We build load-handling machines to order, each for a single customer. Several food and chemical plants now ask for a servo electric balancing manipulator arm on a mobile base, with a clamp that picks up a vessel and turns it over.

1. Volume: 60 a year. The tool differs from order to order, so it must come off without disturbing the arm.
2. Capacity: 200 kg at the wrist, tool included.
3. Workpiece: a painted steel vessel, 520 mm across its body, 536 mm over its rim and 495 mm long, 24 kg empty and 90 kg full. Diameters vary by up to 10 mm. It is turned through 180 degrees.
4. The operator leads the load by hand with no more than 120 N. It stays where it is let go.
5. Range: the tool's turning axis from 600 to 2,100 mm above the floor, and 850 to 2,700 mm from the centre about which it slews, all round. The tool turns at least 270 degrees about the vertical.
6. Powered lifting at 0.2 m/s.
7. No floor anchors. With the rated load anywhere in reach, the margin against tipping is at least 1.5.
8. It is pushed between stations. It stands on at most 1.3 m square when moved and 1.9 m square at work, clears a 4.3 m ceiling, and weighs at most 1,900 kg for the plants' cranes.
9. Supply: 380 V three-phase, 16 A. No compressed air.
10. If power fails, the load stays up and the clamp stays shut. Emergency stops at the operator's hand and within reach of someone beside the machine.
11. Indoors, level concrete, one shift, about 200 lifts a shift, little greasing.
12. A middle-priced machine: reliability counts, but no money for patterns or dies.
13. The maker is a steel fabricator with a machine shop. It can't cut plate over 40 mm thick, and its press brake can't fold deep channels from plate.

The designer's answer:

**What the load does to the machine**

The rated load is 200 × 9.81 = 1,962 N. I put the outer stop at 3,000 mm, so it tilts the column with 5.9 kNm, or about 7.5 kNm with the arms (estimate). The vessel hangs 560 mm beside the swivel axis, which adds 90 × 9.81 × 0.56 = 494 N·m at the wrist, about 690 N·m with the clamp. A rope hoist on a jib can't hold that moment, so the arm must be rigid down to the tool.

**A pantograph instead of a mast**

A boom on a vertical slide would work. At 2.7 m its rollers, 500 mm apart, would carry 10.6 kN each along 2 m of hardened rail, and the drive would lift the boom too. A pantograph shrinks the guided travel.

A ratio of six would need 300 mm of carriage travel and 308 mm of guide travel for the brief's range. I choose ten: arms of 2,040 mm and short links of 204 mm. The wrist moves nine times the carriage, so 200 mm between limit switches gives 1,800 mm. The price is force: 9 × 1,962 = 17.7 kN at the carriage.

The guide pin must run level under ten times the load, 19.6 kN. In a level slot, two rollers would take 9.8 kN each. A Scott-Russell pair of 262 mm rockers and 524 mm levers carries it on pivots instead. The rollers at the lever tops then take 9.8 × tan 25° = 4.6 kN each near full reach, and less further in.

**Lifting 17.7 kN at the carriage**

A 2 kW, 19 N·m servo drives a 40:1 planetary gearbox, an 18:60 spur pair and a 17-tooth, module 4 pinion. The gearbox's 330 N·m sets the limit: 330 × 60/18 / 0.034 m = 32 kN, which I rate at 30 kN after losses. At 1,000 rpm the carriage runs at 26.7 mm/s and the wrist at 240 mm/s.

An idler between pinion and rack sets the motor 208 mm further back, behind the slew axis. It bears twice the rack's force, 35 kN from the load alone, on two machined needle bearings. The servo's spring brake holds the load without power. About 21 kN at the carriage, own weight included, asks 21,000 × 0.034 × 18 / (60 × 40) = 5.4 N·m of it, and its order must name a torque above that.

**Keeping the wrist upright and the reach still**

Two rods and the elbow plates form levelling parallelograms. With the forearm at its flattest, 29° from level, the tool's 690 N·m, and its weight 55 mm ahead of the wrist pin (176 × 9.81 × 0.055 = 95 N·m), put 785 / (0.110 × sin 29°) = 15 kN into the front rod.

Two springs carry the linkage's own weight. What they leave is held, over most of the range, by a friction brake on the tail pin: 2 faces × 2,400 N × 0.4 × 19 mm = 36 N·m. Each spring pulls about 2,180 N at most. Its ends are coned to eyes of 22 mm radius, which gives 490 MPa of nominal bending and about 610 MPa at the inside of the bend, provided they are wound exactly so. Hooks of the full coil, at 45 mm, would see 1,000 MPa.

**Arms of tube and plate**

The links are S355. The forearm is a 70 × 50 × 4 tube. Where it leaves its channel it carries 1,962 × 0.958 × cos 29° = 1.64 kNm, about 105 MPa in bending, to which the tool's own moment adds some 25 MPa. Nearer the elbow the moment grows, so a channel 106 mm deep takes over. The brake can't fold it, so it is welded from two cheeks and a web.

The main arm is a 100 × 50 × 5 tube. Its 25.4 mm tail plate stands on a sole as wide as the tube, which leads the load into the side walls.

Pivots that only rock under load run in dry PTFE-lined bushes; most others have sealed needle cups. The hardest-pressed, at the tail, sees about 43 kN (estimate), or 43,000 / (25 × 25) = 69 MPa.

**Slew and column**

Two opposed 30218 taper bearings have cups 154 mm apart between their middles, so 7.5 kNm gives at most 49 kN each, against a static rating above 200 kN. The 168 × 7 column tube sees 55 MPa, up to about three times that at the edge of its 32 mm cable hole, and leans 0.003 rad. That tilts the wrist's path enough to pull with only 6 N, which the brake holds.

**Standing free without two tonnes of steel**

The base is two 38.1 mm plates, because 76 mm can't be cut: 1.1² × 0.0762 × 7,850 = 724 kg. A third plate lies beneath. On the corner feet the tipping line is 505 mm from the slew axis, and the margin is about 1.13. Ballast alone would need 0.37 × 7.0 kNm / (9.81 × 0.505) = 520 kg more, which breaks the mass limit. A wider base of the same weight would be about 1.4 m across, which breaks the 1.3 m limit. The full 1.3 m with some 110 kg more ballast would just reach 1.5, but leaves no reserve and no width for a push handle that leans out.

So a stabiliser folds under each side. Swung out 70° and set down, the four move the nearest tipping line to 686 mm. Each is a 100 × 50 bar that bears up against the base's edge. A foot load of 14.4 kN (estimate) at 269 mm gives 93 MPa.

A kilogram on the wrist costs 1.5 × 2,314 / 686 = 5 kg in the base, so the clamp's body, beam and jaws are aluminium.

**Holding and rolling the vessel**

Rubber pads in two 20° vees grip the vessel. A self-locking 2,500 N actuator gives 4 × 2,500 / (2 cos 20°) = 5.3 kN of total pad force, so a full vessel standing upright needs a friction coefficient of only 0.17. Friction clamps must hold double, so the pads have to prove twice that on wet paint. The actuator loads the two rail carriages with 2,500 × 0.392 = 980 N·m together; each is rated 990. The jaw opens 85 mm and closes 15 mm past the nominal size.

The vessel's middle lies 89 mm off the roll axis and needs 78 N·m. A 0.55 kW brake motor with 5:1 and 40:1 worm stages gives 350 N·m at 7 rpm. The hand-turned swivel runs on two 32008 taper bearings. Taken over the 28.5 mm between their cups' middles, 690 N·m is at most 25 kN each.

**Making sixty a year**

Plate is laser or plasma cut, tube is sawn, and weldments are bored or reamed after welding, so every pivot has a boss or plate with stock for it. Jigs place the holes, and dowels carry shear where the head's cheeks, guide bars and lever tracks are screwed on. Shim rings on the pins take up the scatter of plate, welds and paint. Gears are hobbed and case-hardened. Motors, planetary gearbox, worm wheel, rails, slip rings and bearings are bought.

**Cables through the joints**

Slip rings under the spindle and the swivel shaft let both turn without twisting a cable. Only the clamp actuator's thin cable, in the roll shaft's bore, twists, by 90° either way. One 13 mm hybrid cable runs inside the main arm and front rod, and loops past elbow and wrist. The cabinet sits on the drive's rear wall, which cools the servo drive.

**Assembly and service**

Base and column come first, then the slew unit and yoke. The linkage is pinned to the carriage before the near head plate closes the head. Drive, forearm, front rod, swivel, springs and gripper follow. To take the tool off, the body's front is opened, the wrist's slip ring and the swivel sensor's lead are freed from it, and eight M8 screws in the swivel's flange are undone; the arm stays as it is. The drive bolts on from behind, with shims to set the rack's backlash.

**Check against the brief**

- Volume, tool change: met; no dedicated dies, and eight screws once the slip ring and leads are freed. There is no plug at the wrist, so this is no quick change.
- 200 kg: met by the drive, 30 kN against 17.7 kN, or about 21 kN with the machine's own weight and friction (estimate). Clamp and full vessel come to about 176 kg. The main arm's tail joint bears an estimated 200 MPa with a full vessel and should be strain-gauged. Its welds must also be worked out for fatigue at 200 lifts a shift, and the sole enlarged if they fall short.
- Vessel, 10 mm variation, 180° turn: met for size and turn; the pads' grip on wet paint is still to be tested. The roll is released only with the clamp across the arm, or pointing outward with the arm extended; elsewhere the beam would meet the forearm.
- Hand force: missed in one corner, elsewhere to be tested; 60 to 100 N expected over most of the range. In the lowest, innermost corner the springs' pull adds to the brake's when the operator works against it, and 120 N is exceeded.
- Stays put: missed in the lowest, innermost corner, where the springs leave about 120 N and the operator must help. With the wrist 0.73 m out from the lift pin and the elbow folded to 40°, the tail brake gives only 36 × 0.73 / (2.04² × sin 40°) = 10 N at the wrist. The springs' rate and anchors must be reworked and a brake added that grips there, until the brakes hold what the springs leave and the hand force, pivot friction included, stays under 120 N.
- Height and radius: 520 to 2,320 mm and about 750 to 3,000 mm at the extremes, but missed high up and close in. The full reach is open only below about 1,300 mm. At 2,100 mm high the least radius is already about 2,750 mm, so none of the radius asked for is open there, and at the top it is about 2,890 mm, because a switch ends the lift just before the upper rod meets the head. The top plate, the carriage's bridge and rack, and the drive behind them must make way for the main arm and upper rod, so that the arm can lean back past upright; springs and ceiling height then need working out again. Failing that, the customer must agree to this before the order.
- Slew all round: met, except low down and close in, where the push handle's corners, about 660 mm out, are in the way. At 850 mm the handlebar reaches in to about 850 − 220 = 630 mm with the clamp pointing outward, and the level beam to 850 − 478 = 372 mm with it across the arm. The push handle must be made to fold or come off. Swivel: met with the clamp's beam level, 325°; missed with it upright, when it meets the forearm sooner. Will that do for the buyer? A clamp hung low enough to clear it would lose more radius high up.
- Speed: met, 0.24 m/s.
- Tipping: not yet shown. With all stabilisers and corner feet set I estimate 1.64 at worst, less than a tenth above 1.5. Work it out again from weighed parts, test it, and add ballast if it falls short. Missed without them, about 1.13 on the corner feet alone and about 1.13 × 325 / 505 = 0.7 on the castors when they trail inward, where the rated load far out tips the machine over, as nothing bars the lift then. The stabilisers and feet need switches, wired through added ways in the spindle's slip ring, that bar lifting until each stabiliser is locked out and all eight feet are screwed down. A foot opposite a far load may run free, so its load can't be the sign. Where the switches sit and how their leads reach the column is still to be worked out. The machine is moved only empty, with slew and reach locked. An arm left free could swing out past the 2,500 mm allowed then, so a spring plunger on the near head plate holds the near rocker with the arm drawn in to about 1,200 mm. A 250 N pull at the wrist puts 10 × 250 × 524 × cos 5° / 150 = 8.7 kN on its 16 mm pin, 43 MPa in shear.
- Footprint: met, 1.10 × 1.15 m moved and 1.69 m square at work. The head's tail swings 0.8 m out, above 1.9 m.
- Pushing: not shown. At 1 to 2% rolling resistance (estimate), 1,670 kg takes 160 to 330 N, and more to start. Measure it on concrete; if it is too much, the castors need larger wheels.
- Ceiling: met, under 3.9 m.
- Mass: met at about 1,670 kg by estimate, though over my own 1,500 kg budget.
- Supply, no air: met. Servo drive 6 A, starter 2.4 A and 24 V supply about 1 A make 9.4 A of the 16 A; all drives are electric.
- Power failure, stops: met by spring brakes, the self-locking clamp, the handle's stop button and the column switch, 1.1 m up and about 0.4 m in from the base's edge.
- Duty and greasing: to be tested, once the lives of bushes, bearings and gears at 200 lifts a shift are worked out and the greasing intervals set.
- Price: not costed.
- Plate and folding limits: met, 38.1 mm against 40 mm, and channels are folded only from 1.5 mm sheet.

**Next steps**

None of this is in the model below yet. All six steps hold up its release.

1. Work out the switches against tipping and fit them.
2. Prove the tail's welds, the pads and the tipping margin.
3. Put the swivel question to the buyer.
4. Open the head.
5. Rebalance the springs and add the brake.
6. Make the push handle fold or come off.

design.py (build123d, millimetres) builds the pieces and their assembly, and ends with product, the parts list, where each made piece names the folder of its shop programs. Its other words: bodies: what moves as one, the first standing still; joins: how the copies of a body hold; joints: a tree, each at 0 in the pose drawn; stops: copies that meet at the end of a range; loops: pins that close a linkage; couples: gears, screws, belts and cables; springs: their two ends; cables: drawn only; order: each copy with the way it comes from, and how far; show: about six seconds of the product at work; yearly: how many are made in a year; spec: the ratings, loads, sizes and flows of such a product; drives: what moves each axis; tools: tool points with their payload; tolerances: datums, sizes and fits that matter, by piece. Part 1 of 7:

FILE: design.py
"""Servo electric balancing manipulator on a mobile base, with a clamp that rolls a vessel.

A pantograph: the servo moves its lift pin up and down, rockers and levers guide its guide pin on a level line,
and the wrist follows at nine times the lift. Slew, reach and swivel are led by hand.
"""

import math

from build123d import *


# Plate as the shop stocks it
T1, T3, T5, T6, T8, T10, T13, T16, T19, T25, T32, T38 = 1.52, 3.04, 4.76, 6.35, 7.94, 9.53, 12.7, 15.88, 19.05, 25.4, 31.75, 38.1
# Fits: the clearance comes off the shaft
PIN_PLAY, SLIP, WELD_GAP, END_PLAY, LEAD_IN, RELIEF = 0.02, 0.04, 0.2, 0.5, 0.5, 6
TIGHT, SNUG, DOWEL_TIGHT = 0.06, 0.03, 0.03  # needle cups and taper cups; solid bearing rings, N7; dowel holes
DOWEL_SLIP = 0.03  # the second piece of a dowelled joint is reamed over size
# ISO metric threads and their screws
PITCH = {3: 0.5, 4: 0.7, 5: 0.8, 6: 1, 8: 1.25, 10: 1.5, 12: 1.75, 16: 2, 20: 2.5, 24: 3}
CLEAR = {3: 3.4, 4: 4.5, 5: 5.5, 6: 6.6, 8: 9, 10: 11, 12: 13.5, 16: 17.5, 20: 22}
COUNTERBORE = {6: 11, 8: 14.5, 10: 17.5, 12: 20}
HEAD = {3: 5.5, 4: 7, 5: 8.5, 6: 10, 8: 13, 10: 16, 12: 18}
KEY = {3: 2.5, 4: 3, 5: 4, 6: 5, 8: 6, 10: 8, 12: 10}
SPANNER = {8: 13, 10: 16, 12: 18, 16: 24, 20: 30}
NUT, THIN_NUT_16, WASHER_16, SUNK_HEAD = {10: 11.4, 12: 10.8, 16: 14.8, 20: 18}, 8, (17, 30, 3), (8.96, 2.48)
CIRCLIP = {16: (15.2, 1, 2.2, 3.7), 25: (23.9, 1.2, 3, 4.4)}  # DIN 471: groove, thickness, width, lug
GROOVE, PIN_END, CLIP_GAP = {16: 1.1, 25: 1.3}, 3.8, 0.2
PIN_HEAD = {16: (24, 6, 10), 25: (36, 8, 14.5)}  # diameter, height, and its flat from the axis
KEEPER = {d: flat + HEAD[5] / 2 + 0.05 for d, (_, _, flat) in PIN_HEAD.items()}  # an M5 head beside the flat keeps the pin from turning
FACING, SHIM = 0.5, 0.5  # what the mill takes off a seat after welding; shim rings as first fitted
# Shim rings under the circlips take up the scatter of plate, welds and paint, and are chosen for CLIP_GAP: as first fitted, at each end of a plain pin and on a headed one
PIN_SHIM, HEADED_SHIM, SHIM_OUTSIDE = 1, 2, {16: 22, 25: 35, 40: 50, 90: 110}


def step(point, length, angle):
    return point[0] + length * math.cos(math.radians(angle)), point[1] + length * math.sin(math.radians(angle))


def plus(a, b):
    return a[0] + b[0], a[1] + b[1]


def seen_from(origin, angle, point):
    """A point in the frame of a link that starts at origin and points along angle."""
    dx, dy = point[0] - origin[0], point[1] - origin[1]
    return step((0, 0), math.hypot(dx, dy), math.degrees(math.atan2(dy, dx)) - angle)


def ring(count, d, start=0):
    return [step((0, 0), d / 2, start + 360 * k / count) for k in range(count)]


def corners(x, y, about=(0, 0)):
    return [plus(about, (i * x / 2, j * y / 2)) for i in (-1, 1) for j in (-1, 1)]


# Base
BASE, BASE_CORNER, BASE_TOP = 1100, 50, 235
BASE_UNDER = BASE_TOP - 2 * T38  # two plates, their seam ground flush: no torch cuts 76 mm
FEET = corners(1010, 1010)
KEEL_NOTCH, KEEL_SIDE, KEEL_CORNER = 100, 490, 20  # a third plate lies between the stabilisers and is their stop: how far its edges run behind and ahead of each pivot
FOOT_D, FOOT_H, FOOT_TOP = 122, 24, 228
CASTORS = corners(820, 730)
CASTOR_PLATE, CASTOR_HOLES, CASTOR_H, CASTOR_WHEEL, CASTOR_TRAIL = (135, 110, 6), (105, 80), 155, (125, 46), 40
# A stabiliser lies folded under each side of the base. For work it is swung out, locked and set on its foot, and then bears up against the base's edge
STABILISER, STABILISER_REACH, STABILISER_TAIL, STABILISER_NOSE = (100, 50, 2), 400, 65, 30  # bright flat bar: width, depth, corner; from pivot to foot, and past each
STABILISER_PIVOT, STABILISER_FOLDED, STABILISER_SWING, STABILISER_OVERRUN = (430, -185), 94, 70, 4  # the keel plate stops it a little past each locked place
STABILISER_SLEEVE, STABILISER_PLAY, STABILISER_FLANGE = (17, 32), 0.3, (60, 12)  # it hangs and turns on a greased flanged sleeve: bore and seat; diameter and height
STABILISER_LOCK, STABILISER_CATCH = 90, (18, 12)  # its index plunger, from the pivot; the two holes for it in the ballast plate
STABILISER_PAD, STABILISER_STEM, STABILISER_LIFT = 80, 132, 25  # its foot: diameter, height, and how far it is screwed up for folding
STABILISER_UNDER = BASE_UNDER - END_PLAY - STABILISER[1]
BASE_EYE, BASE_MARKS = (394, 0), [(335, -113), (335, 113), (-407, -238), (-407, 238)]
PLATE, PLATE_CHAMFER = 600, 15
PLATE_TOP = BASE_TOP + T32
PLATE_SCREWS = [(x, y) for x in (-270, 0, 270) for y in (-270, 0, 270) if x or y]
PUSH_X, PUSH_WIDE, PUSH_TUBE, PUSH_WALL, PUSH_BEND = 530, 600, 33.7, 3.2, 70
PUSH_RISE, PUSH_LEAN, PUSH_SLANT = 600, 13, 230
PUSH_GUSSET = (80, 290)

# Column
COLUMN_D, COLUMN_WALL, COLUMN_FOOT, COLUMN_TOP = 168, 7, 353, 1300
FOOT_FLANGE_D, FOOT_FLANGE_BORE = 335, 100
GUSSET, GUSSET_START = (78, 235, 22), 48
STUDS, JACKS = ring(6, 260, GUSSET_START - 19), ring(6, 260, GUSSET_START + 19)
STUD_L, STUD_IN, JACK_L = 150, 28, 110
INLET_Z, INLET_ANGLE, STAY_Z, STAY_ANGLE = 440, 273, 1250, 205
STAY_BUSH, STAY_REACH = (8, 14, 20), 55  # the slip ring floats on its stay screw in a rubber bush
MAIN_SWITCH, SWITCH_Z, SWITCH_ANGLE, SWITCH_SCREWS, SWITCH_HOLE = (80, 110, 75), 1100, 46, (-65, 65), 32
TOP_FLANGE_D, FLANGE_T = 255, 20

# Slew
SLEW_FOOT, SLEW_TOP = COLUMN_TOP + FLANGE_T, 1520
SLEW_D, SLEW_FLANGE_D, SLEW_COVER_D, SLEW_SPIGOT = 180, 262, 210, 5
SLEW_SCREWS, COVER_SCREWS = ring(6, 232), ring(8, 182)
SLEW_BEARING = (90, 160, 32.5, 30, 26)  # 30218: bore, outside, width, cone, cup
SLEW_SEAT = 36  # from each end of the housing to its cup's shoulder
SLEW_NUT = (90, 120, 16, 2)  # KM18: thread, outside, height, pitch
SLEW_SEAL = (105, 130, 12)
GREASE_RING = (157, 0.5)  # shuts the lower bearing over the slip ring
SPINDLE_BORE, SPINDLE_FOOT, SPINDLE_TOP = 40, 1286, 1826
SLIP_RING_SCREWS, SLIP_RING_D, SLIP_RING_L, SLIP_FLANGE = ring(4, 72, STAY_ANGLE + 45), 54, 110, 5
SLEW_FILLET = 2.5
NIPPLE_Z, NIPPLE_ANGLE = 1458, 75
LOCK_Z, LOCK_ANGLE, LOCK_BAND, LOCK_HOLE, LOCK_HOLES = 1420, 30, (94, 50), (16.5, 15), 4  # the slew's transport lock: the housing's bore and height there, and the spindle's holes
LOCK_THREAD, LOCK_PIN, LOCK_STROKE = (24, 2, 42), 16, 16  # its index plunger: thread, pitch and length; pin; stroke

# Linkage: points are (x, z) in the arm's plane
ARM, SHORT = 2040, 204  # ten to one, so the wrist moves nine times the lift
ARM_ANGLE, FOREARM_ANGLE = 48.9, 42.2
LIFT_PIN = (-62, 1962)
ELBOW = step(LIFT_PIN, ARM, 180 - ARM_ANGLE)
WRIST = step(ELBOW, -ARM, FOREARM_ANGLE)
LINK_PIN = step(ELBOW, -SHORT, FOREARM_ANGLE)
TAIL_PIN = step(LIFT_PIN, SHORT, 180 - ARM_ANGLE)
GUIDE_PIN = step(TAIL_PIN, -SHORT, FOREARM_ANGLE)
ROCKER, ROCKER_PIVOT = 262, (-125, GUIDE_PIN[1])  # Scott-Russell guide: the lever is twice the rocker
ROCKER_LEAN = math.degrees(math.asin((ROCKER_PIVOT[0] - GUIDE_PIN[0]) / (2 * ROCKER)))
KNEE_PIN = step(ROCKER_PIVOT, ROCKER, 90 + ROCKER_LEAN)
LEVER_TOP = step(GUIDE_PIN, 2 * ROCKER, 90 - ROCKER_LEAN)
UPPER_OFFSET, FRONT_OFFSET = (111, 112), (-110, 0)  # the short sides of the two levelling parallelograms
ROD_FRONT_PIN, ROD_REAR_PIN = plus(ELBOW, UPPER_OFFSET), plus(LIFT_PIN, UPPER_OFFSET)
DROP_PIN, WRIST_FRONT_PIN = plus(ELBOW, FRONT_OFFSET), plus(WRIST, FRONT_OFFSET)
LIFT_RANGE = (-63, 153)  # from stop to stop; the carriage rises to lower the load, 1800 mm at the wrist between the switches
REACH_OUT = 0.35  # degrees of the rocker, to a radius of 3000
BIG_PIN, SMALL_PIN = 25, 16
# Bearings are (bore, outside, width). Pivots that only rock under the pantograph's load run dry in PTFE-lined bushes; the others in sealed needle cups
SHORT_BUSH, LONG_BUSH, BIG_NEEDLE, SMALL_NEEDLE = (25, 28, 15), (25, 28, 25), (25, 32, 30), (16, 22, 20)
KNEE_SEAT = 32
BRAKE_RING, BRAKE_SPRING, BRAKE_NUT = 50, (20.4, 40, 1.5, 1.9), (20, 32, 6, 1)  # the reach brake; its disc spring is (bore, outside, thickness, fitted height); KM4
BIG_BOSS, SMALL_BOSS = 44, 32

# Yoke and head
HEAD_IN = 94.3
HEAD_OUT = HEAD_IN + T13
YOKE_X, YOKE_FOOT, YOKE_TOP, YOKE_SCREW_X = 80, 1635, 1790, 63
CHEEK_KNEE, CHEEK_TIP, CHEEK_WINDOW = 1965, (-45, 2188), (-18, 1949)
YOKE_SCREWS = [(x, z) for x in (-YOKE_SCREW_X, YOKE_SCREW_X) for z in (YOKE_FOOT + T25 / 2, YOKE_TOP - T25 / 2)]
CHEEK_SCREWS = [(-YOKE_SCREW_X, 1947), (YOKE_SCREW_X, 1947), (-YOKE_SCREW_X, 2148)]
YOKE_HOLES, CHEEK_PROUD = corners(110, 130), 1
YOKE_SEAT, YOKE_SHIM = 124, 1  # the dowel holes are laid out from the faced seats, and shim rings on the sleeve bring both rows to the cheeks' spacing
# Dowels carry the shear of the head's screwed joints: diameter, length, pressed length
CHEEK_DOWEL, PLATE_DOWEL, RACK_DOWEL = (12, 24, 12), (10, 20, 8), (10, 30, 12)
YOKE_DOWEL_X, CHEEK_DOWELS = 35, [(35, 1950), (-55, 2172)]
YOKE_DOWELS = [(math.copysign(YOKE_DOWEL_X, x), z) for x, z in YOKE_SCREWS]
HEAD_FRONT, HEAD_REAR, HEAD_FOOT, HEAD_TOP, HEAD_HEEL = -154, 75, 1930, 2520, (175, 2125)
TOP_FRONT, TOP_REAR, TOP_UNDER, TOP_NOTCH = -50, 70, 2489, (20, 64, 5)  # the notch's front, width and corners
ROD_BUFFER = (TOP_FRONT + 15, 0)  # the upper rod lands on it when a high load is drawn in by hand
ANGLE_SENSOR, ANGLE_LUG_Y, SENSOR_GAP = (-60, 2460), 22, 2.5  # sees the rod 1.5 to 3 degrees before that, and ends the lift
TOP_SCREWS = [(x, TOP_UNDER + T25 / 2) for x in (-30, 45)]
TIE_X, TIE_Z, TIE_SCREWS = 155, (1935, 2110), (1955, 2085)
ROLLER_D, ROLLER_W, ROLLER_STUD, ROLLER_PLAY, ROLLER_X = 35, 18, 16, 0.3, 32  # NUKR35
STOP_D, STOP_H, STOP_SPIGOT, LIFT_STOP = 34, 18, 20, (ROLLER_X, 2190)  # the lift's stop lies between the rollers
STOP_CORE, STOP_RING_H = 24, 16  # the reach's stops wear rubber rings
ROLLERS = [(ROLLER_X, LIFT_STOP[1] - end + way * (ROLLER_D + STOP_D) / 2) for end, way in zip(LIFT_RANGE[::-1], (-1, 1))]
BAR, BAR_MIDDLE, BAR_SCREW_X, BAR_SCREWS, BAR_DOWEL = (25, 19.7, 520), LIFT_STOP[1], 32.5, (-150, -50, 50, 150), -80  # ground from 25.4 x 20
BAR_SLOTS, BAR_SLOT = (-225, 80, 225), 12  # one dowel places a bar along its length; the others lie in slots this long and bear only across it
BAR_HOLE_X, BAR_HOLE_DEEP = BAR_SCREW_X - (ROLLER_D + ROLLER_PLAY) / 2, PLATE_DOWEL[1] - PLATE_DOWEL[2] + 1
TRACK, TRACK_SLOT, TRACK_SCREWS, TRACK_DOWELS = (58, 34, 130), 20, (2455, 2500), (2436, 2478)
LIP, LIP_AT, LIP_SCREW_X, LIP_SCREWS, ROLLER_WASHER = (15.5, 80), 2478, 23.3, (-33, 0, 33), (24, 3.5)  # the rockers push the levers inward, and lips hold the rollers
ROCKER_R, LEVER_R = 28, (26, 38, 30)
LEVER_HOLE = (ROCKER / 2, 0)  # holds the lever on the mill
INNER_STOP = (ROCKER_PIVOT[0] + ROCKER_R + STOP_D / 2, 2175)
OUTER_STOP = (ROCKER_PIVOT[0], ROCKER_PIVOT[1] + 2 * ROCKER * math.cos(math.radians(ROCKER_LEAN + REACH_OUT)) - (ROLLER_D + STOP_D) / 2)
HEAD_HOLE, CABLE_HOLE = (-75, 2298), (-76, 2262)
LIFT_SENSORS, FLAG = [(-32, 2207), (-32, 2240)], (16, 28, 16)  # clear of all steel but their flags, two pins in the carriage: diameter, length, standing out
FLAGS = [(x, z - end) for (x, z), end in zip(LIFT_SENSORS, LIFT_RANGE[::-1])]
REACH_SENSOR = plus(ROCKER_PIVOT, (0, 115))  # sees the far rocker while the arm is drawn in by more than 11 degrees
REACH_LOCK_LEAN, REACH_LOCK, LOCK_BOSS = 5, plus(ROCKER_PIVOT, (-5, 150)), (38, LOCK_THREAD[2] - T13)  # the reach's transport lock, at a radius of 1200: the rocker's lean then, the plunger's place, and its boss
AXLE_CAP, AXLE_SCREWS = (68, 12), ring(3, 46)
MOUNT, MOUNT_Y, MOUNT_Z, MOUNT_SCREWS = (T32, T25), 91.3, (2140, 2495), (2165, 2225, 2285, 2395)
MOUNT_FACE = HEAD_REAR + MOUNT[0]
CARRIAGE_IN, CARRIAGE_REAR, CARRIAGE_TOP, BRIDGE_Z = 57, 103.5, 2325, (2120, 2325)
CARRIAGE_NOSE = [(*FLAGS[1], 18), (-70, 2220, -40)]  # carries the upper flag; the hollow under it leaves room for the arm cable
CARRIAGE_OUT = CARRIAGE_IN + T13
GLIDE, GLIDES = (20, HEAD_IN - BAR[1] - CARRIAGE_OUT - SHIM - 0.1, 10), [(x + BAR_SCREW_X, z) for x, z in ROLLERS]
ROCKER_IN, LEVER_IN, SHORT_LINK_IN = 64.6, 37, 17.5
THRUST_WASHER = (40, HEAD_IN - ROCKER_IN - T25 - CLIP_GAP)

# Arms: tubes are (deep, wide, wall, corner)
MAIN_TUBE, MAIN_SLOPE, MAIN_NOSE, MAIN_L, MAIN_DROP = (100, 50, 5, 8), 44.6, 40, 1850, 7
MAIN_HOLES, SPRING_PIN_AT = ((490, 22), (1805, 30)), 690
MAIN_START = step(ELBOW, MAIN_DROP, -90 - MAIN_SLOPE)  # the tube's middle line runs under the elbow pin
DOUBLER, TAIL_ROOT, TAIL_HOLES = (950, 82), 1610, [(1790, -100), (1940, -130)]
SOLE_START, SOLE_TAPER = 1530, 60  # a plate as wide as the tube lies between it and the arm's tail
LINK_TUBE = (50, 30, 3, 5)
ROD_DEEP, ROD_SLOPE, ROD_EYE, ROD_FILLET = 50, 44.3, 24, 80
ROD_BELLY, ROD_BACK = [(1430, -25), (1620, -68), (1745, -68), (1900, -112)], [(1810, -25), (1660, -25), (1545, 25)]  # its crank between main arm and top plate
ROD_SPRING, ROD_SPRING_COILS, ROD_SPRING_FREE = (42, 4), 3, 37  # outside and wire
FOREARM_TUBE, FOREARM_START, FOREARM_NOSE = (70, 50, 4, 8), 420, 26
SLEEVE_IN, SLEEVE_TOP, SLEEVE_BOTTOM, SLEEVE_ROUND = 26, 34.4, -72, 6  # two cheeks and a web: the brake can't fold so deep a channel
SLEEVE_OUT, FOREARM_DROP = SLEEVE_IN + T10, FOREARM_TUBE[0] / 2 - SLEEVE_TOP + T6
SLEEVE_EYE, SLEEVE_NECK, SLEEVE_WEB, SLEEVE_TAPER, SLEEVE_END = 28, (60, 150, 300), 127, 820, (1082, -52)  # the pulled edge rises from the eye in a wide hollow, without a notch
SLEEVE_TIE = 80  # the cheeks stand 1 clear of the forearm's tube, so a tie under each end of the overlap boxes it in
PAD_ELBOW, PAD_LINK = (100, 50, -25), (60, 50, 0)
PAD_HOLE, SLEEVE_HOLE, LINK_KEEPER = (-48, -23), (-31, -46), (-KEEPER[BIG_PIN], 0)
FRONT_TUBE, FRONT_NOSE, FRONT_TAIL, FRONT_HOLES = (40, 50, 5, 8), 20, 62, (605, 1960)
FRONT_CRANK = (FRONT_TUBE[0] + SMALL_BOSS - WELD_GAP) / 2  # its upper eye hangs under the tube
FRONT_L = math.sqrt(ARM**2 - FRONT_CRANK**2)
FRONT_ANGLE = FOREARM_ANGLE + math.degrees(math.asin(FRONT_CRANK / ARM))
DROP_STRAP_IN, DROP_STRAP = 14, [(-260, 12), (-70, -2), (0, 0, 22), (50, 12)]  # two straps pass round that eye and run out along the tube's side walls
ARM_CABLE, ARM_CABLE_Y, GRIP_PLUG = 13, -30, 12
# The cable leaves the tubes aslant through their far walls, and loops round elbow and wrist from clamp to clamp: (along the tube, its clamp)
MAIN_OUTLET, FRONT_OUTLETS, OUTLET_D, OUTLET_SLANT = (310, 240), [(310, 240), (1780, 1850)], (32, 26), 55
CABLE_CLAMP, CLEVIS_INLET = (14, 24, 25), (FRONT_OFFSET[0] / 2, -8)  # length, width, and the cable's height over the tube
ELBOW_IN, ELBOW_TIE, ELBOW_DOWEL, ELBOW_WINDOW = 40.7, (-80, 67), (-48, 50), (12, 66, 64)
ELBOW_BUSH = (25, 28, 9)
DROP_IN = ELBOW_IN - T10
CLEVIS_IN, CLEVIS_DROP, CLEVIS_BASE = 33.5, 55, (112, 100)
WRIST_KEEPER, FRONT_KEEPER, ROD_KEEPER = 150, 15, 225  # the ways that the pins' flats face
SPRING_D, SPRING_WIRE, SPRING_COILS, SPRING_FREE = 100, 10, 38, 930  # free length
SPRING_EYE, SPRING_CONE = 22, (40, 80)  # the end coils are coned down to small open eyes, which bear 610 MPa at most: their radius, and the cone from the end
SPRING_BAR, SPRING_BAR_HOLE, SPRING_BAR_END, SPRING_BAR_TAPER = 31.75, 32, 22, (33, 55)  # bright bar, left at its full size at the welds, where it bears 76 MPa at most
RETAINER, SAFETY_ROPE = 42, 4  # a disc keeps each front eye on the bar, and a slack wire rope inside each spring catches it if it breaks
ANCHOR_NECK, ANCHOR_GROOVE, ANCHOR_IN, SPRING_FRONT_Y, SPRING_REAR_Y = 18, 12, 24, 135, 170
SPRING_HOOK = (ANCHOR_NECK + SPRING_WIRE) / 2  # each hook lies behind its pin
SPRING_FRONT, SPRING_REAR = step(MAIN_START, SPRING_PIN_AT, -MAIN_SLOPE), (HEAD_REAR + MOUNT[0] / 2, 2335)

# Lift drive: servo, planetary gearbox 40:1, spur pair, pinion, idler, rack
DRIVE_Z, MOTOR_X, WALL_IN, DRIVE_FOOT, DRIVE_TOP, DRIVE_REAR = 2285, 469, 41, 2035, 2425, 610
WALL_OUT, DRIVE_FRONT = WALL_IN + T19, MOUNT_FACE + T1 + T19  # shims of T1 under the ears set the rack's backlash
WALL_CHIN, DRIVE_LID_FRONT, REAR_WALL_WIDE, BRACE = ((185, 2140), 200), 145, 350, (200, 42)
GEARBOX_RATIO, GEARBOX_D, GEARBOX_PILOT, GEARBOX_END, GEARBOX_SCREWS = 40, 115, 80, 100, ring(4, 100, 45)
SERVO, SERVO_L, SERVO_PILOT, SERVO_SHAFT, SERVO_SCREWS = 180, 275, 114.3, (35, 50), ring(4, 200, 45)
SPUR_M, SPUR_SMALL, SPUR_LARGE, SPUR_Y, SPUR_W, SPUR_BORES = 2.5, 18, 60, 126.5, 30, (32, 35)
OUTPUT_Y, HUB_Y, HUB_WALL, SPUR_END = (48, 90), 72, 12, SPUR_Y + SPUR_W  # the gearbox's shaft; the wheel's hub
RACK_M, PINION_TEETH, IDLER_TEETH, RACK_W, BACKLASH = 4, 17, 52, 50, 0.2
PINION = (MOTOR_X - SPUR_M * (SPUR_SMALL + SPUR_LARGE) / 2, DRIVE_Z)
IDLER = (PINION[0] - RACK_M * (PINION_TEETH + IDLER_TEETH) / 2, DRIVE_Z)
RACK_LINE = IDLER[0] - RACK_M * IDLER_TEETH / 2 - CARRIAGE_REAR  # pitch line over the rack's back
RACK_GAPS = range(-14, 8)  # counted from the idler's centre line
RACK_Z = (-math.pi * RACK_M * 14.5, math.pi * RACK_M * 7.5)
RACK_SCREWS, RACK_DOWELS = corners(160, 26, (-60, 0)), [(-100, 0), (-20, 0)]
OUTPUT_KEY, SPUR_KEY, WHEEL_KEY = ((10, 8, length, 5, 3.3) for length in (40, 32, 80))  # DIN 6885: width, height, length, depth in shaft, depth in hub
KEY_PAIR = (0, 180)  # both spur gears have two keys
DRIVE_NEEDLE, OUTER_NEEDLE, IDLER_NEEDLE, GREASE_WAY = (40, 47, 16), (25, 32, 16), (40, 50, 30), (67.5, 65, 4)  # the axle's bore and cross hole from its cap
IDLER_SHOULDER, SNAP_RING = (46.5, 14), (51.8, 1.6, 1.5, 2.3)  # between the idler's bearings; BR50 outside them: groove, its width, thickness, radial width
SPUR_KEYS_Y, WHEEL_KEY_Y = (sum(OUTPUT_Y) / 2, (OUTPUT_Y[1] + END_PLAY + SPUR_Y) / 2), (HUB_Y + SPUR_END) / 2
WHEEL_SCREW_Y, SET_SCREW_ANGLE = (HUB_Y + SPUR_Y) / 2, 270
OUTRIGGER_Y, PILLAR_D = SPUR_END + END_PLAY, 30  # bears the outer ends of both spur gears
PILLARS, OUTRIGGER_HOLES = ([(x, DRIVE_Z + side * z) for x, z in spots for side in (-1, 1)] for spots in ([(405, 90), (530, 50)], [(430, 45)]))
CARTRIDGE, CARTRIDGE_SCREWS = (78, 110, 9), ring(4, 93, 45)
IDLER_CAP, IDLER_SCREWS = (76, 10), ring(3, 58, 90)
COVER_X, COVER_Z, COVER_R, COVER_FACE = (247, 579), (2110, 2405), (125, 70), 186
COVER_EARS = [(x, z) for x in (COVER_X[0] + 11, COVER_X[1] - 11) for z in (COVER_Z[0] + 11, COVER_Z[1] - 11)]
COVER_HOLES = ((PINION, 48), ((MOTOR_X, DRIVE_Z), 60))
DRIVE_BOX, DRIVE_BOX_AT, DRIVE_BOX_SCREWS = (200, 170, 50), (439, 2166), (-60, 60)
RESISTOR, RESISTOR_SCREWS, RESISTOR_LEAD, UNIT_THREAD = (165, 60, 30), [(-70, 0), (70, 0)], (439, 2140), 12
VENT, VENTS, SIDE_VENTS = 8, [(x, y) for x in range(-72, 73, 18) for y in (-62, -44, 44, 62)], range(-36, 37, 18)
FLOOR_SCREWS = [(x, y) for x in (240, 580) for y in (-WALL_IN - T19 / 2, WALL_IN + T19 / 2)]
GRIP_EARTH, EARTH_LUG = (0, 1790), (9.5, 0.8, 4, 11.3)  # ring, thickness, barrel, length
SHEET_BEND = T1

# The control cabinet lies behind the drive's rear wall, which cools the servo drive; points are (y, z) from its middle
CABINET, CABINET_AT, CABINET_SEAL, CABINET_EARTH = (290, 350, 135), (95, 2100), (10, 3, 2.1), (-60, 122)  # the seal's width, and its free and fitted height
ELECTRICS = {"Contactor": ((-112, 77), (45, 165, 97), 0), "Safety relay": ((-62, 50), (22.5, 99, 115), 0), "Power supply": ((95, 90), (63, 125, 113), 0),
             "Servo drive": ((0, -120), (100, 220, 120), 90), "Terminal block": ((5, 30), (75, 45, 48), 0)}  # middle, size, turn
ENTRY_ROW = -40
ENTRIES = {name: (y, ENTRY_ROW) for name, y in (("mains", -110), ("resistor", -73), ("arm", -7), ("motor", 29), ("encoder", 61), ("switches", 97))}
EAR = (11, 3)  # length and thickness of a unit's feet

# Wrist swivel; the gripper's points are counted from the swivel axis
SWIVEL_X, CLEVIS_UNDER = WRIST[0] + FRONT_OFFSET[0] / 2, WRIST[1] - CLEVIS_DROP - T16
BODY_TOP, BODY_FOOT, BODY_X, BODY_FRONT, BODY_REAR = 1975, 1684, 128, -76, 95
BODY_IN, BODY_UNDER = BODY_X - T19, BODY_TOP - T19
SWIVEL_D, SWIVEL_FLANGE, SWIVEL_SPIGOT, SWIVEL_TOP, SWIVEL_SEATS = 86, (150, 15), 12, 78, (38, 52)
SWIVEL_SCREWS, SHAFT_HEAD, SHAFT_SCREWS, SWIVEL_BORE = ring(8, 116), (64, 8), ring(4, 52, 45), 20
SWIVEL_BEARING, SWIVEL_SEAL, SMALL_NUT = (40, 68, 19, 19, 14.5), (48, 68, 7), (40, 58, 11, 1.5)  # 32008, KM8
TAB_WASHER, TAB_SLOT = (50, 62, 1.25), (6, 0, 56, 2.6, 0)  # MB8: ring, teeth, thickness; the slot in the shaft for its tab and the cam's
STOP_RADIUS, STOP_PIN, DOG_ANGLE, POST_ANGLE = 52, 16, 45, 112.5
STOP_SPAN = 2 * math.degrees(math.asin(STOP_PIN / 2 / STOP_RADIUS))
SWIVEL_RANGE = (DOG_ANGLE + STOP_SPAN - POST_ANGLE, DOG_ANGLE + 360 - STOP_SPAN - POST_ANGLE)
# A cam between the bearings tells a distance sensor where the clamp points: (radius, up to this swivel) for across the arm, outward, across and inward
SWIVEL_CAM, CAM_SENSOR, CAM_ANGLE, CAM_LEAD = [(27.2, 15), (26, 165), (27.2, 190), (23.5, 350)], (8, 45, 28), 22.5, 95  # the sensor's thread, length and face; its grommet's radius
# A slip ring under the shaft passes the arm cable's cores to the gripper; a rubber sleeve in the shaft's bore drives its stub
WRIST_RING, WRIST_RING_ROOM, WRIST_RING_STUB, WRIST_RING_SCREWS = (56, 55), 74, (16, 12), [(-36, 4), (36, 4)]

# Roll drive: gear motor 5:1 and a worm stage 40:1
ROLL_Z, ROLL_ANGLE, WORM_Y = 1826, 19.3, 25
WORM_M, WORM_D, WHEEL_TEETH, WHEEL_W, WHEEL_HUB, WORM_THREAD, WORM_BACKLASH = 4, 40, 40, 30, (64, 75), 76, 0.5
WORM_HELIX = math.degrees(math.asin(WORM_M / WORM_D))
WORM_LEAD = math.pi * WORM_M / math.cos(math.radians(WORM_HELIX))
WORM_Z = ROLL_Z - (WORM_D + WHEEL_TEETH * WORM_LEAD / math.pi) / 2
WORM_BEARING, ROLL_BEARING = (25, 52, 15), (40, 68, 15)  # 7205 B, face to face; 6008
WORM_STUB, WORM_END, WORM_KEY, WORM_KEY_X = 18, 255, (6, 6, 32, 3.5, 2.8), 225
WORM_CAP, WORM_SPIGOT, WORM_CAP_SCREWS, GEAR_MOTOR_SCREWS = (84, 8), 3.5, ring(4, 68, 45), corners(76, 56)
ROLL_MOTOR, ROLL_MOTOR_RATIO, ROLL_MOTOR_Z = (-225, WORM_Y - 40), 5, (1796, 1945, 2041)
BULKHEAD_Y, BULKHEAD_TOP, ROLL_SENSORS = -22, 1916, [step((0, 0), 54, angle) for angle in (188, -8)]
ROLL_KEY, ROLL_FLANGE, ROLL_SCREWS, ROLL_BORE, ROLL_END = (12, 8, 70, 5, 3.3), (120, 14), ring(6, 90), 16, -46
ROLL_SHIMS = [-WHEEL_HUB[1] / 2 - SHIM, WHEEL_HUB[1] / 2]  # chosen to centre the wheel on the worm, and to bring the inner rings' spacing within 0.05 of the outer rings'
REAR_HOLES, FILLER, GASKET_FITTED = [(-55, 112), (55, 112)], (62, 1770), 1.25
FRONT_SCREWS = [(x, z) for x in (-BODY_X + T19 / 2, BODY_X - T19 / 2) for z in (1720, 1930)]
SUMP_SIDE, SUMP_ACROSS = (-40, BODY_REAR - T19 / 2), (-45, 45)
SUMP_SCREWS = [(side * (BODY_X - T19 / 2), y) for side in (-1, 1) for y in SUMP_SIDE] + [(x, y) for x in SUMP_ACROSS for y in (BULKHEAD_Y + T19 / 2, BODY_REAR - T19 / 2)]
STARTER, STARTER_AT, STARTER_HOLES, MOTOR_LEAD = (56, 90, 26), (-72, 1745), [(0, -30), (0, 30)], (-45, 1880)

# Clamp: u across the beam, y along the roll axis, w along the beam
BEAM, BEAM_Y, BEAM_TUBE, BEAM_U = (360, 955), 112, (80, 40, 4, 5), 160
BEAM_FACE = BEAM_Y + T10 + BEAM_TUBE[0] - FACING
RAIL, RAIL_W, RAIL_SCREWS = (23, 23.6, 300), 327.5, range(-135, 136, 30)  # roller rail 25
NUT_STRIP = (25, 10)  # a strip's width, and its length past the last screws
BLOCK, BLOCK_W, BLOCK_SCREWS, BLOCK_SEAT, SLIDE, SLIDE_W = (70, 114.4, 36), 325, corners(57, 45), 120, (404, 115), 335
GRIP_RANGE = (-15, 85)  # the jaw can close past the vessel, so that the actuator builds its force on one that is under size
SLIDE_Y = BEAM_FACE + BLOCK[2] - FACING
FIXED_W, FIXED_SCREWS = -420, [(u, w) for u in (-BEAM_U, BEAM_U) for w in (-42, -14, 14, 42)]
JAW_WIDE, JAW_TIP, JAW_CORNER, JAW_RIB_U, JAW_RIB = 204, 705, 45, 44, (38, 8)
MOVING_ROOT, FIXED_ROOT = SLIDE_Y + T19, BEAM_FACE + T19  # the jaws stand on aluminium plates
JAW_GUSSET = [(0, 90), (10, 90), (170, 38), (340, 10)]  # its depth along the jaw, from the root; it passes over the stays
FIXED_TONGUE = (180, 70, 55)  # carries the fixed jaw's gussets: half its width at the plate and at its end, and its length
VESSEL_AT, VESSEL_MOUTH, VESSEL_R, JAW_REACH = (560, -15), -160, 260, 390
VEE, VEE_U, SADDLE_U, PAD, SQUEEZE = 20, -25, 45, (130, 70, 8), 0.5
SADDLE_BOLTS, SADDLE_STAY = [(y, 340) for y in range(-105, 106, 70)], (16, 2)  # stay bolts tie each jaw's two saddles
ACTUATOR_Y, ACTUATOR_W, ACTUATOR_EYE = 168, (92, 368), (28, 10.2, 7)

# Handlebar
LOOP, LOOP_TUBE, LOOP_WALL, LOOP_BEND, LOOP_Y, LOOP_Z = (428, 254), 22, 1.5, 55, -205, 1887
POST, POST_L = (25, 25, 2, 3), 256
HANDLE_Z, HANDLE_PLATE, HANDLE_SCREWS = 1852, (58, 90), corners(42, 70)
SENSOR, SENSOR_SCREWS = (96, 60, 25), corners(76, 40)
STRAP, STRAP_SCREWS = (330, 70), [(-30, 0), (30, 0)]
STRAP_Y = BODY_FRONT - SENSOR[2]
BOX, BOX_X, BOX_LIP, BOX_CABLE, BOX_GLANDS = (100, 186, 82), 120, 14, (22, 66), (-25, 25)
BOX_BACK = STRAP_Y - T6
BOX_FACE = BOX_BACK - BOX[2] - T1
BUTTON_HOLE, BUTTONS = 22.3, corners(50, 50, (0, -34))
STOP_BUTTON, TOP_BUTTONS = (0, 44), [(-25, 46), (25, 50)]
BOARD, BOARD_AT, BOARD_HOLES, STANDOFF, STANDOFF_D = (84, 76, 1.6), (0, -50), corners(76, 60), 10, 4.2
PLUGS = {"sensor": (-30, 34), "right buttons": (-18, 34), "left buttons": (3, 34), "signals": (19, 34), "supply": (36, 11.6), "actuator": (36, -3.2)}  # first pins

UP = (Align.CENTER, Align.CENTER, Align.MIN)
DOWN = (Align.CENTER, Align.CENTER, Align.MAX)
THROUGH = 600


# Features that many pieces share

def drill(d, spots, depth=None):
    """Holes along -z of each spot: right through, or so deep."""
    with Locations(*spots):
        Cylinder(d / 2, depth or THROUGH, align=DOWN if depth else Align.CENTER, mode=Mode.SUBTRACT)


def tap(d, spots, depth=None):
    drill(d, spots, depth)
    if depth:
        drill(d - PITCH[d], spots, depth + 2 * PITCH[d])


def dowel_hole(d, spots, depth):
    """Blind, with the drill's point."""
    drill(d, spots, depth)
    with Locations(*spots):
        with Locations((0, 0, -depth)):
            Cone(0, d / 2 - 0.1, 0.3 * d, align=DOWN, mode=Mode.SUBTRACT)


def counterbore(d, spots, face, sink=-1):
    """For socket screws whose heads lie flush with the face at that height; sink=1 if it looks down."""
    drill(CLEAR[d], spots)
    drill(COUNTERBORE[d], [(*p, face + d * (sink > 0)) for p in spots], d)


def ream(d, spots, face):
    """Fitting holes through a plate, with a lead-in at the face of that height."""
    drill(d, spots)
    with Locations(*[Location((*p, face), (0 if face else 180, 0, 0)) for p in spots]):
        Cone(d / 2, d / 2 + LEAD_IN, LEAD_IN, align=DOWN, mode=Mode.SUBTRACT)


def facing(point, way):
    """A spot whose z looks that way."""
    return Plane(point, z_dir=way).location


def radial(r, z, angle):
    return facing((*step((0, 0), r, angle), z), (*step((0, 0), 1, angle), 0))


def outline(*lobes):
    """A sketch drawn anticlockwise round circles (x, y, r); (x, y) is a sharp corner, a negative r a hollow one."""
    lobes, runs = [(*lobe, 0)[:3] for lobe in lobes], []
    for a, b in zip(lobes, lobes[1:] + lobes[:1]):
        out = math.degrees(math.atan2(b[1] - a[1], b[0] - a[0]) - math.acos((a[2] - b[2]) / math.dist(a[:2], b[:2])))
        runs.append((step(a, a[2], out), step(b, b[2], out)))
    with BuildSketch() as shape:
        with BuildLine():
            for (start, end), (following, _) in zip(runs, runs[1:] + runs[:1]):
                Line(start, end)
                if math.dist(end, following) > 1e-6:
                    TangentArc(end, following, tangent=Vector(end) - Vector(start))
        make_face()
    return shape.sketch


def half_section(*points):
    """The sketch of a turned piece, from (diameter, z)."""
    with BuildSketch(Plane.XZ) as shape:
        Polygon(*[(d / 2, z) for d, z in points], align=None)
    return shape.sketch


def tube_section(tube, x=0):
    deep, wide, wall, corner = tube
    with BuildSketch(Plane.YZ.offset(x)) as shape:
        RectangleRounded(deep, wide, corner)
        RectangleRounded(deep - 2 * wall, wide - 2 * wall, corner - wall, mode=Mode.SUBTRACT)
    return shape.sketch


def break_edges(part, *circles, size=LEAD_IN):
    """Chamfers the circular edges about z that have these (diameter, z)."""
    chamfer([e for e in part.edges().filter_by(GeomType.CIRCLE)
             if any(abs(2 * e.radius - d) < 0.01 and (e.arc_center - Vector(0, 0, z)).length < 0.01 for d, z in circles)], size)


def groove(d, z, width):
    with Locations((0, 0, z)):
        Cylinder(d / 2 + 5, width, align=UP, mode=Mode.SUBTRACT)
        Cylinder(d / 2, width, align=UP)


def key_seat(key, d, z, angle=0):
    width, _, length, depth, _ = key
    with BuildSketch(Plane((*step((0, 0), d / 2 - depth, angle), z), x_dir=(0, 0, 1), z_dir=(*step((0, 0), 1, angle), 0))) as seat:
        SlotOverall(length, width)
    extrude(seat.sketch, depth, mode=Mode.SUBTRACT)


def keyway(key, d, angles=(0,)):
    with Locations(*[Rot(0, 0, angle) for angle in angles]):
        Box(d / 2 + key[4], key[0], THROUGH, align=(Align.MIN, Align.CENTER, Align.CENTER), mode=Mode.SUBTRACT)


def teeth(module, count, z=0, backlash=BACKLASH, helix=0, addendum=1):
    """Involute teeth of 20 degrees, one on +x, with the root that a hob leaves."""
    slant = math.cos(math.radians(helix))
    pitch, pressure = module * count / 2 / slant, math.atan(math.tan(math.radians(20)) / slant)
    base, tip, nose = pitch * math.cos(pressure), pitch + addendum * module, module / 4
    half = (math.pi * module / slant - backlash) / 4
    corner = half + module * math.tan(pressure) + nose / math.cos(pressure)
    root = []
    for k in range(5):
        shift = k * module / 2
        grown = 1 + nose / math.hypot(shift, module)
        root.append((math.hypot(pitch - module * grown, shift * grown), (corner + shift) / pitch - math.atan2(shift * grown, pitch - module * grown)))
    flank, low = [], max(base + 0.1, pitch - 0.7 * module)
    for k in range(6):
        r = low + (tip - low) * k / 5
        lean = math.acos(base / r)
        flank.append((r, half / pitch + math.tan(pressure) - pressure - math.tan(lean) + lean))
    with BuildSketch(Plane.XY.offset(z)) as wheel:
        with BuildLine():
            for turn in [360 * k / count for k in range(count)]:
                rise, fall, onward = ([step((0, 0), r, at + way * math.degrees(a)) for r, a in root + flank] for at, way in ((turn, -1), (turn, 1), (turn + 360 / count, -1)))
                Spline(*rise)
                RadiusArc(rise[-1], fall[-1], -tip)
                Spline(*fall[::-1])
                Line(fall[0], onward[0])
        make_face()
    return wheel.sketch


def channel(plane, wide, high, t=T1):
    """The section of a sheet that is folded up at both edges."""
    with BuildSketch(plane) as shape:
        RectangleRounded(wide, 3 * high, SHEET_BEND + t, align=(Align.CENTER, Align.MIN))
        with Locations((0, t)):
            RectangleRounded(wide - 2 * t, 3 * high, SHEET_BEND, align=(Align.CENTER, Align.MIN), mode=Mode.SUBTRACT)
        Rectangle(2 * wide, high, align=(Align.CENTER, Align.MIN), mode=Mode.INTERSECT)
    return shape.sketch


def tray(x, y, high, drop=SHEET_BEND):
    """A sheet folded up on all four sides. Its corners are sealed after folding; drawn open"""
    extrude(channel(Plane.XZ, x, high - drop), y / 2 - SHEET_BEND - T1, both=True)
    extrude(channel(Plane.YZ, y, high), x / 2 - SHEET_BEND - T1, both=True)


# Base and column

def stabilisers(swing=0):
    """The frame of each at its pivot, with x along the bar, when it is swung out so far."""
    return [Rot(0, 0, turn) * Pos(STABILISER_PIVOT) * Rot(0, 0, STABILISER_FOLDED - swing) for turn in range(0, 360, 90)]


def make_ballast_plate():
    with BuildPart() as plate:
        with BuildSketch():
            RectangleRounded(BASE, BASE, BASE_CORNER)
        extrude(amount=T38)
        tap(20, FEET)
        tap(10, [facing((*p, 0), (0, 0, -1)) for at in CASTORS for p in corners(*CASTOR_HOLES, at)], 20)
        tap(16, stabilisers())
        dowel_hole(STABILISER_CATCH[0], [frame * Pos(STABILISER_LOCK, 0) * FLIP for swing in (0, STABILISER_SWING) for frame in stabilisers(swing)], STABILISER_CATCH[1])
    return plate.part


def make_keel_plate():
    """A stabiliser's side meets it when folded, and its tail when swung out. It is welded only along the four edges that face the castors."""
    folded, swung, half = stabilisers(-STABILISER_OVERRUN), stabilisers(STABILISER_SWING + STABILISER_OVERRUN), STABILISER[0] / 2
    nose = half * math.tan(math.radians(STABILISER_SWING / 2 + STABILISER_OVERRUN))
    with BuildPart() as plate:
        with BuildSketch() as shape:
            Polygon(*[(frame * Pos(x, half)).position for shut, out in zip(folded, swung) for frame, x in ((out, -KEEL_NOTCH), (shut, nose), (shut, KEEL_SIDE))], align=None)
            fillet(shape.vertices(), KEEL_CORNER)
        extrude(amount=T38)
    return plate.part


def make_stabiliser():
    wide, deep, corner = STABILISER
    with BuildPart() as bar:
        with BuildSketch(Plane.YZ.offset(-STABILISER_TAIL)):
            RectangleRounded(wide, deep, corner, align=(Align.CENTER, Align.MIN))
        extrude(amount=STABILISER_TAIL + STABILISER_REACH + STABILISER_NOSE)
        ream(STABILISER_SLEEVE[1], [(0, 0)], 0)
        tap(LOCK_THREAD[0], [(STABILISER_LOCK, 0)])
        tap(20, [(STABILISER_REACH, 0)])
    return bar.part


def make_stabiliser_sleeve():
    """z = 0 is the flange's face, on which the stabiliser hangs."""
    bore, d, (flange, high), length = STABILISER_SLEEVE[0], STABILISER_SLEEVE[1] - STABILISER_PLAY, STABILISER_FLANGE, STABILISER[1] + END_PLAY
    with BuildPart() as pivot:
        revolve(half_section((bore, -high), (flange, -high), (flange, 0), (d, 0), (d, length), (bore, length)))
        break_edges(pivot, (bore, -high), (flange, -high), (flange, 0), (d, length))
    return pivot.part


def make_deck_plate():
    with BuildPart() as plate:
        with BuildSketch():
            RectangleRounded(BASE, BASE, BASE_CORNER)
        extrude(amount=T38)
        drill(CLEAR[20], FEET)
        tap(12, PLATE_SCREWS + [BASE_EYE])
        tap(6, [(*p, T38) for p in BASE_MARKS], 12)
    return plate.part

def make_push_handle():
    top = step((0, PUSH_RISE), PUSH_SLANT, 90 - PUSH_LEAN)
    half = [(0, 0), (0, PUSH_RISE), top]
    with BuildPart() as handle:
        with BuildLine():
            FilletPolyline(*[(x, -PUSH_WIDE / 2, z) for x, z in half], *[(x, PUSH_WIDE / 2, z) for x, z in half[::-1]], radius=PUSH_BEND)
        with BuildSketch(Plane((0, -PUSH_WIDE / 2, 0))):
            Circle(PUSH_TUBE / 2)
            Circle(PUSH_TUBE / 2 - PUSH_WALL, mode=Mode.SUBTRACT)
        sweep()
    return handle.part


def make_push_gusset():
    foot, high = PUSH_GUSSET
    with BuildPart() as gusset:
        extrude(outline((0, 0), (foot, 0), (foot, 12), (6, high), (0, high)), T10)
    return gusset.part


def make_column_plate():
    with BuildPart() as plate:
        Box(PLATE, PLATE, T32, align=UP)
        chamfer(plate.edges().filter_by(Axis.Z), PLATE_CHAMFER)
        counterbore(12, PLATE_SCREWS, T32)
        tap(16, STUDS)
    return plate.part


def make_foot_flange():
    with BuildPart() as flange:
        Cylinder(FOOT_FLANGE_D / 2, T25, align=UP)
        drill(FOOT_FLANGE_BORE, [(0, 0)])
        drill(CLEAR[16], STUDS)
        tap(12, JACKS)
    return flange.part


# Diameter, height and angle; the inlet's thread is M20 x 1.5
COLUMN_HOLES = [(20, INLET_Z, INLET_ANGLE), (8, STAY_Z, STAY_ANGLE), (SWITCH_HOLE, SWITCH_Z, SWITCH_ANGLE), *[(5, SWITCH_Z + z, SWITCH_ANGLE) for z in SWITCH_SCREWS]]


def make_column_tube():
    with BuildPart() as tube:
        with BuildSketch():
            Circle(COLUMN_D / 2)
            Circle(COLUMN_D / 2 - COLUMN_WALL, mode=Mode.SUBTRACT)
        extrude(amount=COLUMN_TOP - COLUMN_FOOT)
        for d, z, angle in COLUMN_HOLES:
            drill(d, [radial(COLUMN_D / 2, z - COLUMN_FOOT, angle)], 2 * COLUMN_WALL)
    return tube.part


def make_column_gusset():
    foot, high, toe = GUSSET
    with BuildPart() as gusset:
        extrude(outline((8, 0), (foot, 0), (foot, toe), (6, high), (0, high), (0, 8)), T10)
    return gusset.part


def make_top_flange():
    bore, recess = COLUMN_D - 2 * COLUMN_WALL, FLANGE_T - SLEW_SPIGOT - 1
    with BuildPart() as flange:
        revolve(half_section((bore, 0), (TOP_FLANGE_D, 0), (TOP_FLANGE_D, FLANGE_T), (SLEW_D + WELD_GAP, FLANGE_T), (SLEW_D + WELD_GAP, recess), (bore, recess)))
        break_edges(flange, (TOP_FLANGE_D, 0), (TOP_FLANGE_D, FLANGE_T), (SLEW_D + WELD_GAP, FLANGE_T), size=1)
        tap(12, SLEW_SCREWS)
    return flange.part


# Slew

def make_slew_housing():
    high, cup, lock, (band, band_high) = SLEW_TOP - SLEW_FOOT, SLEW_BEARING[1] - 0.08, LOCK_Z - SLEW_FOOT, LOCK_BAND
    with BuildPart() as housing:
        revolve(half_section((cup, -SLEW_SPIGOT), (SLEW_D, -SLEW_SPIGOT), (SLEW_D, 0), (SLEW_FLANGE_D, 0), (SLEW_FLANGE_D, FLANGE_T), (SLEW_D, FLANGE_T),
                             (SLEW_D, high - 2.5 * FLANGE_T), (SLEW_COVER_D, high - FLANGE_T), (SLEW_COVER_D, high), (cup, high), (cup, high - SLEW_SEAT),
                             (cup - 14, high - SLEW_SEAT), (cup - 14, lock + band_high / 2), (band, lock + band_high / 2), (band, lock - band_high / 2), (cup - 14, lock - band_high / 2),
                             (cup - 14, SLEW_SEAT), (cup, SLEW_SEAT)))
        break_edges(housing, (cup, -SLEW_SPIGOT), (cup, high), (SLEW_D, -SLEW_SPIGOT), (SLEW_FLANGE_D, 0), (SLEW_FLANGE_D, FLANGE_T), (SLEW_COVER_D, high), size=1)
        fillet([e for e in housing.edges().filter_by(GeomType.CIRCLE) if math.dist((2 * e.radius, e.arc_center.Z), (SLEW_D, FLANGE_T)) < 0.01], SLEW_FILLET)
        drill(CLEAR[12], SLEW_SCREWS)
        drill(COUNTERBORE[12], [(*p, FLANGE_T) for p in SLEW_SCREWS], 12)
        tap(10, [(*p, high) for p in COVER_SCREWS], 18)
        drill(6, [radial(SLEW_D / 2, NIPPLE_Z - SLEW_FOOT, NIPPLE_ANGLE)], 20)
        drill(LOCK_THREAD[0], [radial(SLEW_D / 2, lock, LOCK_ANGLE)], SLEW_D / 2)
    return housing.part


def make_slew_cover():
    shaft, seal, wide = SLEW_SEAL
    pilot = SLEW_BEARING[1] - WELD_GAP
    with BuildPart() as cover:
        revolve(half_section((seal, -3), (pilot, -3), (pilot, 0), (SLEW_COVER_D, 0), (SLEW_COVER_D, FLANGE_T), (shaft + 2, FLANGE_T), (shaft + 2, wide), (seal, wide)))
        break_edges(cover, (seal, -3), (pilot, -3), (SLEW_COVER_D, 0), (SLEW_COVER_D, FLANGE_T), size=1)
        counterbore(10, COVER_SCREWS, FLANGE_T)
    return cover.part


SPINDLE_THREADS = [(0, SLEW_FOOT + SLEW_SEAT - SLEW_BEARING[2] - SPINDLE_FOOT - RELIEF / 2), (SPINDLE_TOP - SPINDLE_FOOT, YOKE_TOP - SPINDLE_FOOT + RELIEF / 2)]


def make_spindle():
    d, collar, neck = SLEW_BEARING[0] - PIN_PLAY, SLEW_SEAL[0], SLEW_BEARING[0] - 3
    (_, low), (top, nut) = SPINDLE_THREADS
    shoulder, yoke = SLEW_TOP - SLEW_SEAT + SLEW_BEARING[2] - SPINDLE_FOOT, YOKE_FOOT - SPINDLE_FOOT
    with BuildPart() as spindle:
        revolve(half_section((SPINDLE_BORE, 0), (d, 0), (d, low), (neck, low), (neck, low + RELIEF), (d, low + RELIEF), (d, shoulder), (collar, shoulder), (collar, yoke),
                             (d, yoke), (d, nut - RELIEF), (neck, nut - RELIEF), (neck, nut), (d, nut), (d, top), (SPINDLE_BORE, top)))
        break_edges(spindle, (d, 0), (d, top), (collar, yoke), (SPINDLE_BORE, 0), (SPINDLE_BORE, top), size=1.5)
        tap(5, [facing((*p, 0), (0, 0, -1)) for p in SLIP_RING_SCREWS], 10)
        dowel_hole(LOCK_HOLE[0], [radial(d / 2, LOCK_Z - SPINDLE_FOOT, LOCK_ANGLE + 360 * k / LOCK_HOLES) for k in range(LOCK_HOLES)], LOCK_HOLE[1])
    return spindle.part


def sleeve(bore, outside, length):
    with BuildPart() as part:
        revolve(half_section((bore, 0), (outside, 0), (outside, length), (bore, length)))
        break_edges(part, (bore, 0), (outside, 0), (outside, length), (bore, length))
    return part.part


def make_yoke_sleeve():
    return sleeve(SLEW_BEARING[0] + WELD_GAP, SLEW_SEAL[0], YOKE_TOP - YOKE_FOOT - 2 * (T25 - FACING) - YOKE_SHIM)


# Yoke and head

def make_yoke_plate():
    with BuildPart() as plate:
        Box(2 * YOKE_X, 2 * HEAD_OUT, T25, align=UP)
        drill(YOKE_SEAT, [(0, 0, T25)], FACING)
        ream(SLEW_BEARING[0], [(0, 0)], T25 - FACING)
        drill(CLEAR[8], YOKE_HOLES)
        tap(12, [facing((x, side * HEAD_OUT, T25 / 2), (0, side, 0)) for x in (-YOKE_SCREW_X, YOKE_SCREW_X) for side in (-1, 1)], 22)
        dowel_hole(CHEEK_DOWEL[0] + DOWEL_SLIP, [facing((x, side * HEAD_OUT, T25 / 2), (0, side, 0)) for x in (-YOKE_DOWEL_X, YOKE_DOWEL_X) for side in (-1, 1)], CHEEK_DOWEL[2] + 1)
    return plate.part


def cheek(face):
    with BuildPart() as plate:
        extrude(outline((-YOKE_X, YOKE_FOOT), (YOKE_X, YOKE_FOOT), (YOKE_X, CHEEK_KNEE), CHEEK_TIP, (-YOKE_X, CHEEK_TIP[1])), T19)
        counterbore(12, YOKE_SCREWS + CHEEK_SCREWS, face, -1 if face > 0 else 1)
        drill(40, [CHEEK_WINDOW])
        dowel_hole(CHEEK_DOWEL[0] - DOWEL_TIGHT, [facing((*p, 0 if face > 0 else T19), (0, 0, -face)) for p in YOKE_DOWELS + CHEEK_DOWELS], CHEEK_DOWEL[2] + END_PLAY)
    return plate.part


def make_near_cheek():
    return cheek(T19 + CHEEK_PROUD)


def make_far_cheek():
    return cheek(-CHEEK_PROUD)


BAR_HOLES = [(ROLLER_X + side * BAR_SCREW_X, BAR_MIDDLE + z) for side in (-1, 1) for z in BAR_SCREWS]
TIE_HOLES = [(TIE_X, z) for z in TIE_SCREWS]
TRACK_HOLES = [(ROCKER_PIVOT[0], z) for z in TRACK_SCREWS]
